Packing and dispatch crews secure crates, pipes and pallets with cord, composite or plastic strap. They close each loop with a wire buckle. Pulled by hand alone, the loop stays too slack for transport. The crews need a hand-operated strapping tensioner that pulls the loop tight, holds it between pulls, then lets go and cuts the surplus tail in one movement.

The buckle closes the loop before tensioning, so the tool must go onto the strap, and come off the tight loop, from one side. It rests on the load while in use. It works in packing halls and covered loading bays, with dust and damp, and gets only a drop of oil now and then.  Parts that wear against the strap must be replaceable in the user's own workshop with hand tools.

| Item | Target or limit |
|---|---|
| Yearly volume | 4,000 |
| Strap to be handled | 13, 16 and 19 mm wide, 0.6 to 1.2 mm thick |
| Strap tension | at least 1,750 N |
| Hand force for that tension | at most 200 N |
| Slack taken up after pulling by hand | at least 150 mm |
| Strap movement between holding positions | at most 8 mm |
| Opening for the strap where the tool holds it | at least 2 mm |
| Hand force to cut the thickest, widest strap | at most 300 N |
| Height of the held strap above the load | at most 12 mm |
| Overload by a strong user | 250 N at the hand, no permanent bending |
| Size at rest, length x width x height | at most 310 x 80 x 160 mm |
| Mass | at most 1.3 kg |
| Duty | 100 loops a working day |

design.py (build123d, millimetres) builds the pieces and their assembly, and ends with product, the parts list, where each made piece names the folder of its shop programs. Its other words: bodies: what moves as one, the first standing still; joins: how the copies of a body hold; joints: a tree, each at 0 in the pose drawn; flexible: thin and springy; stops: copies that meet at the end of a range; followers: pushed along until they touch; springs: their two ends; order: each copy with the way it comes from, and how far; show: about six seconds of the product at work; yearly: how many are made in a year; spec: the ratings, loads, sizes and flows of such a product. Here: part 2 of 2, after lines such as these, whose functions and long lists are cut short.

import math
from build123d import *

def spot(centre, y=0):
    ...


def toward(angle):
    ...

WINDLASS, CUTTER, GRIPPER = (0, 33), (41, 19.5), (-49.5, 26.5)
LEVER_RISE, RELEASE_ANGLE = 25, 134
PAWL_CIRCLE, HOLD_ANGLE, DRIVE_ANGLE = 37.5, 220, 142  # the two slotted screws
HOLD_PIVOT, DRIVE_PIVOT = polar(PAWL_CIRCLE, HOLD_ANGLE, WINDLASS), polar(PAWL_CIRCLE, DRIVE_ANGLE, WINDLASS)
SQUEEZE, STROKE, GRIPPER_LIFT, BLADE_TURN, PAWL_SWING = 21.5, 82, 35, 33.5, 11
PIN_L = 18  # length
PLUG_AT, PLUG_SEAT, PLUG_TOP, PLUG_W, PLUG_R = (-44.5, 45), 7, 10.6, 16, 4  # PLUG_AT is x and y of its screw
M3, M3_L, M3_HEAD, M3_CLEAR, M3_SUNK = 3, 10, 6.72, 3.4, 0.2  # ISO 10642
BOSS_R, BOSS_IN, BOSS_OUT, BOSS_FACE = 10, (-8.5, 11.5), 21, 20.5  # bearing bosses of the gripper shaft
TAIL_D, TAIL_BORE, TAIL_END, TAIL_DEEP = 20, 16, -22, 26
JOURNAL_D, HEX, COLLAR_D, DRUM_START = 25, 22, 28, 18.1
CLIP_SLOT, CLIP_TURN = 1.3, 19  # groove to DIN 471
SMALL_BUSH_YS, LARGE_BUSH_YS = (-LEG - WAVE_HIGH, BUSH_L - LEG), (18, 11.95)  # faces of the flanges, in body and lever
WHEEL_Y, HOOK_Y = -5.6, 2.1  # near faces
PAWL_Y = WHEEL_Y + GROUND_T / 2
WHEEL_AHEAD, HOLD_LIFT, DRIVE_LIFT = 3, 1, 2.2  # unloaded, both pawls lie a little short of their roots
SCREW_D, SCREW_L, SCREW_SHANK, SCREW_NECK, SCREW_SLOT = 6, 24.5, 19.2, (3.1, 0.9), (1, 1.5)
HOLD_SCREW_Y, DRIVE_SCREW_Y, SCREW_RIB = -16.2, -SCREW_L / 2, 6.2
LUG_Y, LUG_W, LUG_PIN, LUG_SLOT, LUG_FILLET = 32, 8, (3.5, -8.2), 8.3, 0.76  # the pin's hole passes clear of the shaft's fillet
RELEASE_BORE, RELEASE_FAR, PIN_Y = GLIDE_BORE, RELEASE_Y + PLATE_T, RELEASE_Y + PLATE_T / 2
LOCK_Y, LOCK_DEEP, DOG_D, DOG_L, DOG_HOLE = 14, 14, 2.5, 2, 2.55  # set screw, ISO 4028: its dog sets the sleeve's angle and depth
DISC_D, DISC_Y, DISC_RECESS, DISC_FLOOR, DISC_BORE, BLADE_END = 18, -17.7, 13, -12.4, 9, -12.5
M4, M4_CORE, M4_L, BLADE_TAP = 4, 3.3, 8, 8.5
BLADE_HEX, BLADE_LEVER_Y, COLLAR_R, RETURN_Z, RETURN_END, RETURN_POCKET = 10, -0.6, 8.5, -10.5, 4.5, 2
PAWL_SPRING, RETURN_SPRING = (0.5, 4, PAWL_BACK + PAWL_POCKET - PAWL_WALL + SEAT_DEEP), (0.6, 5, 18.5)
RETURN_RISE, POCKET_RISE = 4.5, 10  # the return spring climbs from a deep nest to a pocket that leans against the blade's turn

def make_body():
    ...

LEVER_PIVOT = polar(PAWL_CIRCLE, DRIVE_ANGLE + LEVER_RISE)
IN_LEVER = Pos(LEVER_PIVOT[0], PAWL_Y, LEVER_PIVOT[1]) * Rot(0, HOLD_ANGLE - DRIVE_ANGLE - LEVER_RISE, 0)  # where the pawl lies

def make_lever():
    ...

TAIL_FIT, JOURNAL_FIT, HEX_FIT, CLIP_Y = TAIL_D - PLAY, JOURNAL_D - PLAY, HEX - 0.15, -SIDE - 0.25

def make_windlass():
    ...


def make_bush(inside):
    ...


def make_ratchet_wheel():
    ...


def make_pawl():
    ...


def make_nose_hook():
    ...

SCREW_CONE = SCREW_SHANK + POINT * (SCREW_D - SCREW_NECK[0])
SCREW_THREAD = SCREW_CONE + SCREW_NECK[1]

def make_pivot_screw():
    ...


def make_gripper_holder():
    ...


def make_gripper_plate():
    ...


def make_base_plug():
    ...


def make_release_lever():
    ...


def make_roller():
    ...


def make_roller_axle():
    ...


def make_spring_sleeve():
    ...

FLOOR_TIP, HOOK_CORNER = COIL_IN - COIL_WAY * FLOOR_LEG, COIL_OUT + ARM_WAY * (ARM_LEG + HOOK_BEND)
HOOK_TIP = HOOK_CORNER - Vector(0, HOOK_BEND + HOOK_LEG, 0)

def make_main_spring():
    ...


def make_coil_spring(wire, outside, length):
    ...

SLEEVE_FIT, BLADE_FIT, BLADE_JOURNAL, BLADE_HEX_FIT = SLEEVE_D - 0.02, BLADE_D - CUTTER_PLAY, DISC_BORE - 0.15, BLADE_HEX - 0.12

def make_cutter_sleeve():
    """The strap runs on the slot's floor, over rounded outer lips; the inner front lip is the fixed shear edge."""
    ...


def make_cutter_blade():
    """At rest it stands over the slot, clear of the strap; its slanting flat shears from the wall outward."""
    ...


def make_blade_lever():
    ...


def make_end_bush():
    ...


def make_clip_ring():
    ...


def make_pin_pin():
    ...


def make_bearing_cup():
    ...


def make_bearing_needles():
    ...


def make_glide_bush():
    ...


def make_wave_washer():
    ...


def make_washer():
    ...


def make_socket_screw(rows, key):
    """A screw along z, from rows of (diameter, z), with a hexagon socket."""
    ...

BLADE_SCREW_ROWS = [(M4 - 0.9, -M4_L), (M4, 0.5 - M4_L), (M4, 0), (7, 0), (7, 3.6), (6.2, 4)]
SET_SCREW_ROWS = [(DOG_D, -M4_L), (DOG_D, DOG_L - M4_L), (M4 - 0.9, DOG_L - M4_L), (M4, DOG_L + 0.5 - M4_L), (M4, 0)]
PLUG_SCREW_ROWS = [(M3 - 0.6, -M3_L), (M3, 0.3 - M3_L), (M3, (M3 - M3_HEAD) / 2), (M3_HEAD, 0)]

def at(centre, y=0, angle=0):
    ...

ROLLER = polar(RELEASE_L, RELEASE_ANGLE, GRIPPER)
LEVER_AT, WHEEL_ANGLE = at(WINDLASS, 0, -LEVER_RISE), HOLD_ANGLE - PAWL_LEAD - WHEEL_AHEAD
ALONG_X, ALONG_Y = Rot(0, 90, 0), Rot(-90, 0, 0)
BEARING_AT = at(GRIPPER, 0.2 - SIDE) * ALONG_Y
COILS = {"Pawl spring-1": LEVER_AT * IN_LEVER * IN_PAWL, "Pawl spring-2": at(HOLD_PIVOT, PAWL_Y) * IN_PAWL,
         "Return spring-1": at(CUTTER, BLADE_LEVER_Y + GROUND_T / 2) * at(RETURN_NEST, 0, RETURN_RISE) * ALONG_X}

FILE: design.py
if __name__ == "__main__":
    small_bush, large_bush, pawl, screw = make_bush(TAIL_D), make_bush(JOURNAL_D), make_pawl(), make_pivot_screw()
    pawl_spring, pin = make_coil_spring(*PAWL_SPRING), make_pin_pin()
    assembly = Compound(children=[
        Location() * make_body(),  # Body-1
        LEVER_AT * make_lever(),  # Lever-1
        at(WINDLASS, 0, WHEEL_ANGLE) * make_windlass(),  # Windlass-1
        at(WINDLASS, CLIP_Y - 0.05, CLIP_TURN) * Rot(90, 0, 0) * make_clip_ring(),  # Circlip-1
        *[at(WINDLASS, y) * small_bush for y in SMALL_BUSH_YS],  # Small bush
        *[at(WINDLASS, y) * large_bush for y in LARGE_BUSH_YS],  # Large bush
        at(WINDLASS, SMALL_BUSH_YS[0]) * ALONG_Y * make_wave_washer(),  # Wave washer-1
        at(WINDLASS, WHEEL_Y, WHEEL_ANGLE) * make_ratchet_wheel(),  # Ratchet wheel-1
        LEVER_AT * Pos(0, HOOK_Y + 0.35, 0) * make_nose_hook(),  # Nose hook-1
        LEVER_AT * IN_LEVER * Rot(0, -DRIVE_LIFT, 0) * pawl,  # Pawl-1
        at(HOLD_PIVOT, PAWL_Y, HOLD_LIFT) * pawl,  # Pawl-2
        *[COILS[f"Pawl spring-{k}"] * pawl_spring for k in (1, 2)],  # Pawl spring
        at(DRIVE_PIVOT, DRIVE_SCREW_Y) * screw,  # Pivot screw-1
        at(HOLD_PIVOT, HOLD_SCREW_Y, -30) * screw,  # Pivot screw-2
        at(GRIPPER) * make_gripper_holder(),  # Gripper holder-1
        at(GRIPPER, LUG_Y) * make_gripper_plate(),  # Gripper plate-1
        Pos(PLUG_AT[0], 0, 0) * make_base_plug(),  # Base plug-1
        Pos(*PLUG_AT, M3_SUNK) * Rot(180, 0, 0) * make_socket_screw(PLUG_SCREW_ROWS, 2),  # Plug screw-1
        BEARING_AT * make_bearing_cup(),  # Bearing cup-1
        BEARING_AT * make_bearing_needles(),  # Bearing needles-1
        at(GRIPPER, BOSS_FACE, 180) * ALONG_Y * make_glide_bush(),  # Flanged bush-1
        at(GRIPPER, 0, RELEASE_ANGLE) * make_release_lever(),  # Release lever-1
        at(GRIPPER, PIN_Y, RELEASE_ANGLE) * Pos(0, 0, PIN_L / 2) * Rot(0, 0, 90) * pin,  # Spring pin-1
        at(GRIPPER) * at(LUG_PIN, LUG_Y + PIN_L / 2) * ALONG_Y * pin,  # Spring pin-2
        at(ROLLER, RELEASE_FAR + 0.15) * make_roller(),  # Roller-1
        at(ROLLER) * make_roller_axle(),  # Roller axle-1
        at(GRIPPER, RELEASE_FAR + 0.05) * make_spring_sleeve(),  # Spring sleeve-1
        at(GRIPPER) * make_main_spring(),  # Main spring-1
        at(CUTTER) * make_cutter_sleeve(),  # Cutter sleeve-1
        at(CUTTER) * make_cutter_blade(),  # Cutter blade-1
        at(CUTTER, BLADE_LEVER_Y) * make_blade_lever(),  # Blade lever-1
        at(CUTTER) * make_end_bush(),  # End bush-1
        COILS["Return spring-1"] * make_coil_spring(*RETURN_SPRING),  # Return spring-1
        at(CUTTER, BLADE_END - 1) * make_washer(),  # Washer-1
        at(CUTTER, BLADE_END - 1) * Rot(90, 0, 0) * make_socket_screw(BLADE_SCREW_ROWS, 3),  # Blade screw-1
        at(CUTTER, LOCK_Y) * Pos(SLEEVE_FIT / 2 + M4_L - DOG_L, 0, 0) * ALONG_X * make_socket_screw(SET_SCREW_ROWS, 2),  # Set screw-1
    ])


def made(name, material, finish, **more):
    return {name: {"folder": name.lower().replace(" ", "_"), "material": material, "finish": finish, **more}}


def thread(male, d, pitch, start, end):
    return [{"male": male, "d": d, "pitch": pitch, "from": start, "to": end}]


def screw_thread(centre, y):
    return thread(False, M4, 0.7, spot(centre, y + SCREW_CONE), spot(centre, y + SCREW_L))


def hinge(name, on, moves, centre, **more):
    return {"name": name, "type": "hinge", "on": on, "moves": moves, "at": spot(centre), "axis": [0, 1, 0], **more}


def coil(copy, first, second):
    length = (PAWL_SPRING if "Pawl" in copy else RETURN_SPRING)[2]
    return {"copy": copy, "from": [first, list(COILS[copy].position)], "to": [second, list((COILS[copy] * Pos(0, 0, length)).position)]}


def put(copies, way, travel):
    return {"put": copies.split(", "), "from": way, "travel": travel}


BLACK, ALLOY, BEARING = "blackened steel", "alloy steel 42CrMo4", "drawn cup needle bearing HK1010, 10 x 14 x 10"
NEAR, FAR, UP = [0, -1, 0], [0, 1, 0], [0, 0, 1]
SPRING_TIPS = [list(tip + Vector(spot(GRIPPER))) for tip in (FLOOR_TIP, HOOK_TIP)]

product = {
    "name": "Cord strap tensioner",
    "yearly": 4000,
    "pieces": {
        **made("Body", "aluminium A380", "#72d066 paint", threads=screw_thread(HOLD_PIVOT, HOLD_SCREW_Y)),
        **made("Lever", "aluminium A380", "#0c0c0d paint", threads=screw_thread(LEVER_PIVOT, DRIVE_SCREW_Y)),
        **made("Windlass", ALLOY, BLACK),
        **made("Small bush", "phosphor bronze", "bronze"),
        **made("Large bush", "bronze CuAl10Ni5Fe4", "bronze"),
        **made("Ratchet wheel", ALLOY, BLACK),
        **made("Nose hook", ALLOY, BLACK),
        **made("Pawl", ALLOY, BLACK),
        **made("Pawl spring", "spring steel", "spring steel"),
        **made("Pivot screw", "bolt steel 23MnB4", BLACK, threads=thread(True, M4, 0.7, [0, SCREW_THREAD, 0], [0, SCREW_L, 0])),
        **made("Gripper holder", "case-hardening steel 16MnCr5", BLACK),
        **made("Gripper plate", "tool steel O1", BLACK),
        **made("Base plug", "case-hardening steel 16MnCr5", BLACK, threads=thread(False, M3, 0.5, [0, PLUG_AT[1], PLUG_SEAT], [0, PLUG_AT[1], PLUG_TOP])),
        **made("Release lever", "steel C45", BLACK),
        **made("Roller", "free-cutting steel 11SMnPb30", BLACK),
        **made("Roller axle", "cold-heading steel C10C", BLACK, set=True),
        **made("Spring sleeve", "acetal (POM)", "black plastic"),
        **made("Main spring", "spring steel", "spring steel"),
        **made("Cutter sleeve", "tool steel O1", BLACK),
        **made("Cutter blade", "case-hardening steel 16MnCr5", BLACK),
        **made("Blade lever", ALLOY, BLACK),
        **made("End bush", "free-cutting steel 11SMnPb30", BLACK),
        **made("Return spring", "spring steel", "spring steel"),
        "Circlip": {"bought": "shaft circlip DIN 471 20 x 1.2, groove 19 x 1.3", "material": "spring steel", "finish": BLACK, "grams": 1.3},
        "Bearing cup": {"bought": BEARING, "material": "case-hardened sheet steel", "finish": "bright steel", "grams": 2.25},
        "Bearing needles": {"bought": BEARING, "material": "bearing steel 100Cr6 needles in a steel cage", "finish": "bright steel", "grams": 1.84},
        "Flanged bush": {"bought": "flanged composite bush 12 x 14 x 12, flange 20", "material": "mild steel strip with sintered bronze and PTFE lining", "finish": "tin-plated steel", "grams": 4.88},
        "Wave washer": {"bought": "wave spring washer 20 x 28 x 0.3, for 20 mm shaft, 40 N", "material": "spring steel", "finish": "bright steel", "grams": 0.69, "flexible": True},
        "Spring pin": {"bought": "slotted spring pin ISO 8752 4 x 18, heavy duty, 11.24 kN", "material": "spring steel", "finish": BLACK, "grams": 1.05},
        "Washer": {"bought": "large or penny washer ISO7093 M4, 12 x 1", "material": "mild steel", "finish": BLACK, "grams": 0.77},
        "Blade screw": {"bought": "ISO4762 M4x8", "finish": BLACK},
        "Plug screw": {"bought": "ISO10642 M3x10", "finish": BLACK},
        "Set screw": {"bought": "dog point set screw ISO 4028 M4 x 8", "material": "alloy steel, class 45H", "finish": BLACK, "grams": 0.5,
                      "threads": thread(True, M4, 0.7, [0, 0, 0], [0, 0, DOG_L - M4_L])},
    },
    "bodies": {  # the needles roll, and spring sleeve and circlip are free to turn on their shafts
        "frame": ["Body-1"],
        "lever": ["Lever-1", "Small bush-2", "Large bush-2", "Nose hook-1", "Pivot screw-1", "Pawl spring-1"],
        "windlass": ["Windlass-1", "Ratchet wheel-1", "Circlip-1"],
        "drive pawl": ["Pawl-1"],
        "holding pawl": ["Pawl-2"],
        "gripper": ["Gripper holder-1", "Gripper plate-1", "Release lever-1", "Spring pin-1", "Spring pin-2", "Roller axle-1", "Spring sleeve-1", "Bearing needles-1"],
        "roller": ["Roller-1"],
        "blade": ["Cutter blade-1", "Blade lever-1", "Washer-1", "Blade screw-1"],
    },
    "joins": [*([piece, "Body-1", "press"] for piece in ("Small bush-1", "Large bush-1", "Bearing cup-1", "Flanged bush-1", "End bush-1")),
              ["Small bush-2", "Lever-1", "press"], ["Large bush-2", "Lever-1", "press"],
              ["Spring pin-1", "Release lever-1", "press"], ["Spring pin-1", "Gripper holder-1", "press"], ["Roller axle-1", "Release lever-1", "stake"],
              ["Spring pin-2", "Gripper plate-1", "press"], ["Spring pin-2", "Gripper holder-1", "press"],
              ["Circlip-1", "Windlass-1", "snap"],  # it is spread with pliers and springs into its groove
              ["Pivot screw-1", "Lever-1", "glue"], ["Pivot screw-2", "Body-1", "glue"],
              ["Blade screw-1", "Cutter blade-1", "glue"], ["Set screw-1", "Body-1", "glue"]],  # the glue is threadlocker

    "joints": [
        hinge("lever", "frame", "lever", WINDLASS, range=[-SQUEEZE, STROKE], holds_by=["Wave washer-1", "Lever-1"]),
        hinge("windlass", "frame", "windlass", WINDLASS, holds_by=["Pawl-2", "Ratchet wheel-1"]),  # the lever drives it one way only, through Pawl-1
        hinge("drive pawl", "lever", "drive pawl", DRIVE_PIVOT, range=[-PAWL_SWING, DRIVE_LIFT]),
        hinge("holding pawl", "frame", "holding pawl", HOLD_PIVOT, range=[-PAWL_SWING, HOLD_LIFT]),
        hinge("gripper", "frame", "gripper", GRIPPER, range=[-GRIPPER_LIFT, 0]),
        hinge("roller", "gripper", "roller", ROLLER),
        hinge("blade", "frame", "blade", CUTTER, range=[0, BLADE_TURN]),
    ],
    "stops": [{"joint": "gripper", "at": 0, "between": ["Gripper plate-1", "Base plug-1"]},
              {"joint": "lever", "at": -SQUEEZE, "between": ["Lever-1", "Body-1"]}, {"joint": "lever", "at": STROKE, "between": ["Nose hook-1", "Body-1"]},
              {"joint": "blade", "at": 0, "between": ["Blade lever-1", "Body-1"]}],
    "followers": [{"joint": "drive pawl", "between": ["Pawl-1", "Ratchet wheel-1"], "toward": 1},
                  {"joint": "holding pawl", "between": ["Pawl-2", "Ratchet wheel-1"], "toward": 1},
                  {"joint": "gripper", "between": ["Roller-1", "Lever-1"], "toward": 1},
                  {"joint": "blade", "between": ["Blade lever-1", "Nose hook-1"], "toward": -1}],
    "springs": [coil("Pawl spring-1", "lever", "drive pawl"), coil("Pawl spring-2", "frame", "holding pawl"),
                coil("Return spring-1", "frame", "blade"),
                {"copy": "Main spring-1", "from": ["frame", SPRING_TIPS[0]], "to": ["gripper", SPRING_TIPS[1]]}],
    "order": [
        {"put": ["Body-1"]}, put("Base plug-1", FAR, 30), put("Plug screw-1", [0, 0, -1], 15),
        put("Small bush-1, End bush-1", FAR, 70), put("Bearing cup-1, Bearing needles-1", NEAR, 15),
        put("Large bush-1, Flanged bush-1, Cutter sleeve-1", FAR, 45), put("Set screw-1", [1, 0, 0], 15),
        {"group": "holding pawl", "steps": [{"put": ["Pawl-2"]}, put("Pawl spring-2", [-1, 0, 0], 10)]},
        put("@holding pawl", UP, 60), put("Pivot screw-2", NEAR, 30),
        {"group": "release lever", "steps": [{"put": ["Release lever-1"]}, put("Roller-1", FAR, 15), put("Roller axle-1", FAR, 25), put("Main spring-1", FAR, 25), put("Spring sleeve-1", FAR, 20)]},
        put("@release lever", UP, 60),
        {"group": "gripper", "steps": [{"put": ["Gripper holder-1"]}, put("Gripper plate-1", [0, 0, -1], 20), put("Spring pin-2", FAR, 30)]},
        put("@gripper", FAR, 70), put("Spring pin-1", toward(RELEASE_ANGLE - 90), 60),
        {"group": "lever", "steps": [{"put": ["Lever-1"]}, put("Small bush-2", FAR, 30), put("Large bush-2", FAR, 15),
                                     put("Pawl spring-1, Nose hook-1", toward(DRIVE_ANGLE - HOLD_ANGLE), 60), put("Pawl-1", toward(DRIVE_ANGLE - HOLD_ANGLE), 60),
                                     put("Pivot screw-1", NEAR, 30), put("Ratchet wheel-1", toward(-35), 50)]},
        put("Wave washer-1", UP, 60), put("@lever", toward(70), 70), put("Windlass-1", FAR, 75), put("Circlip-1", NEAR, 10),
        {"group": "blade lever", "steps": [{"put": ["Blade lever-1"]}, put("Return spring-1", toward(180 + RETURN_RISE), 20)]},
        put("@blade lever", UP, 60), put("Cutter blade-1", FAR, 65), put("Washer-1", NEAR, 15), put("Blade screw-1", NEAR, 20),
    ],
    "show": [{"move": {"lever": -SQUEEZE}, "seconds": 0.8}, {"move": {"lever": 0}, "seconds": 0.5},
             {"move": {"lever": 80, "windlass": 80}, "seconds": 1.1}, {"move": {"lever": 0}, "seconds": 0.8},
             {"move": {"lever": 80, "windlass": 160}, "seconds": 1.1}, {"move": {"lever": 0}, "seconds": 0.8},
             {"move": {"lever": -SQUEEZE}, "seconds": 0.7}, {"move": {"lever": 0}, "seconds": 0.5}],
    "spec": {"size": [274, 71, 142], "grams": 1120,
             "work": [{"drive": "lever", "by": "hand", "out": "gripper", "travel": 34}, {"drive": "lever", "by": "hand", "out": "blade", "travel": 33}],
             "loads": [{"joint": "lever", "newtons": 250}, {"joint": "windlass", "newton_metres": 45}]},  # both a full hand at 180; the rated 1960 N in the strap take 27 N m
}
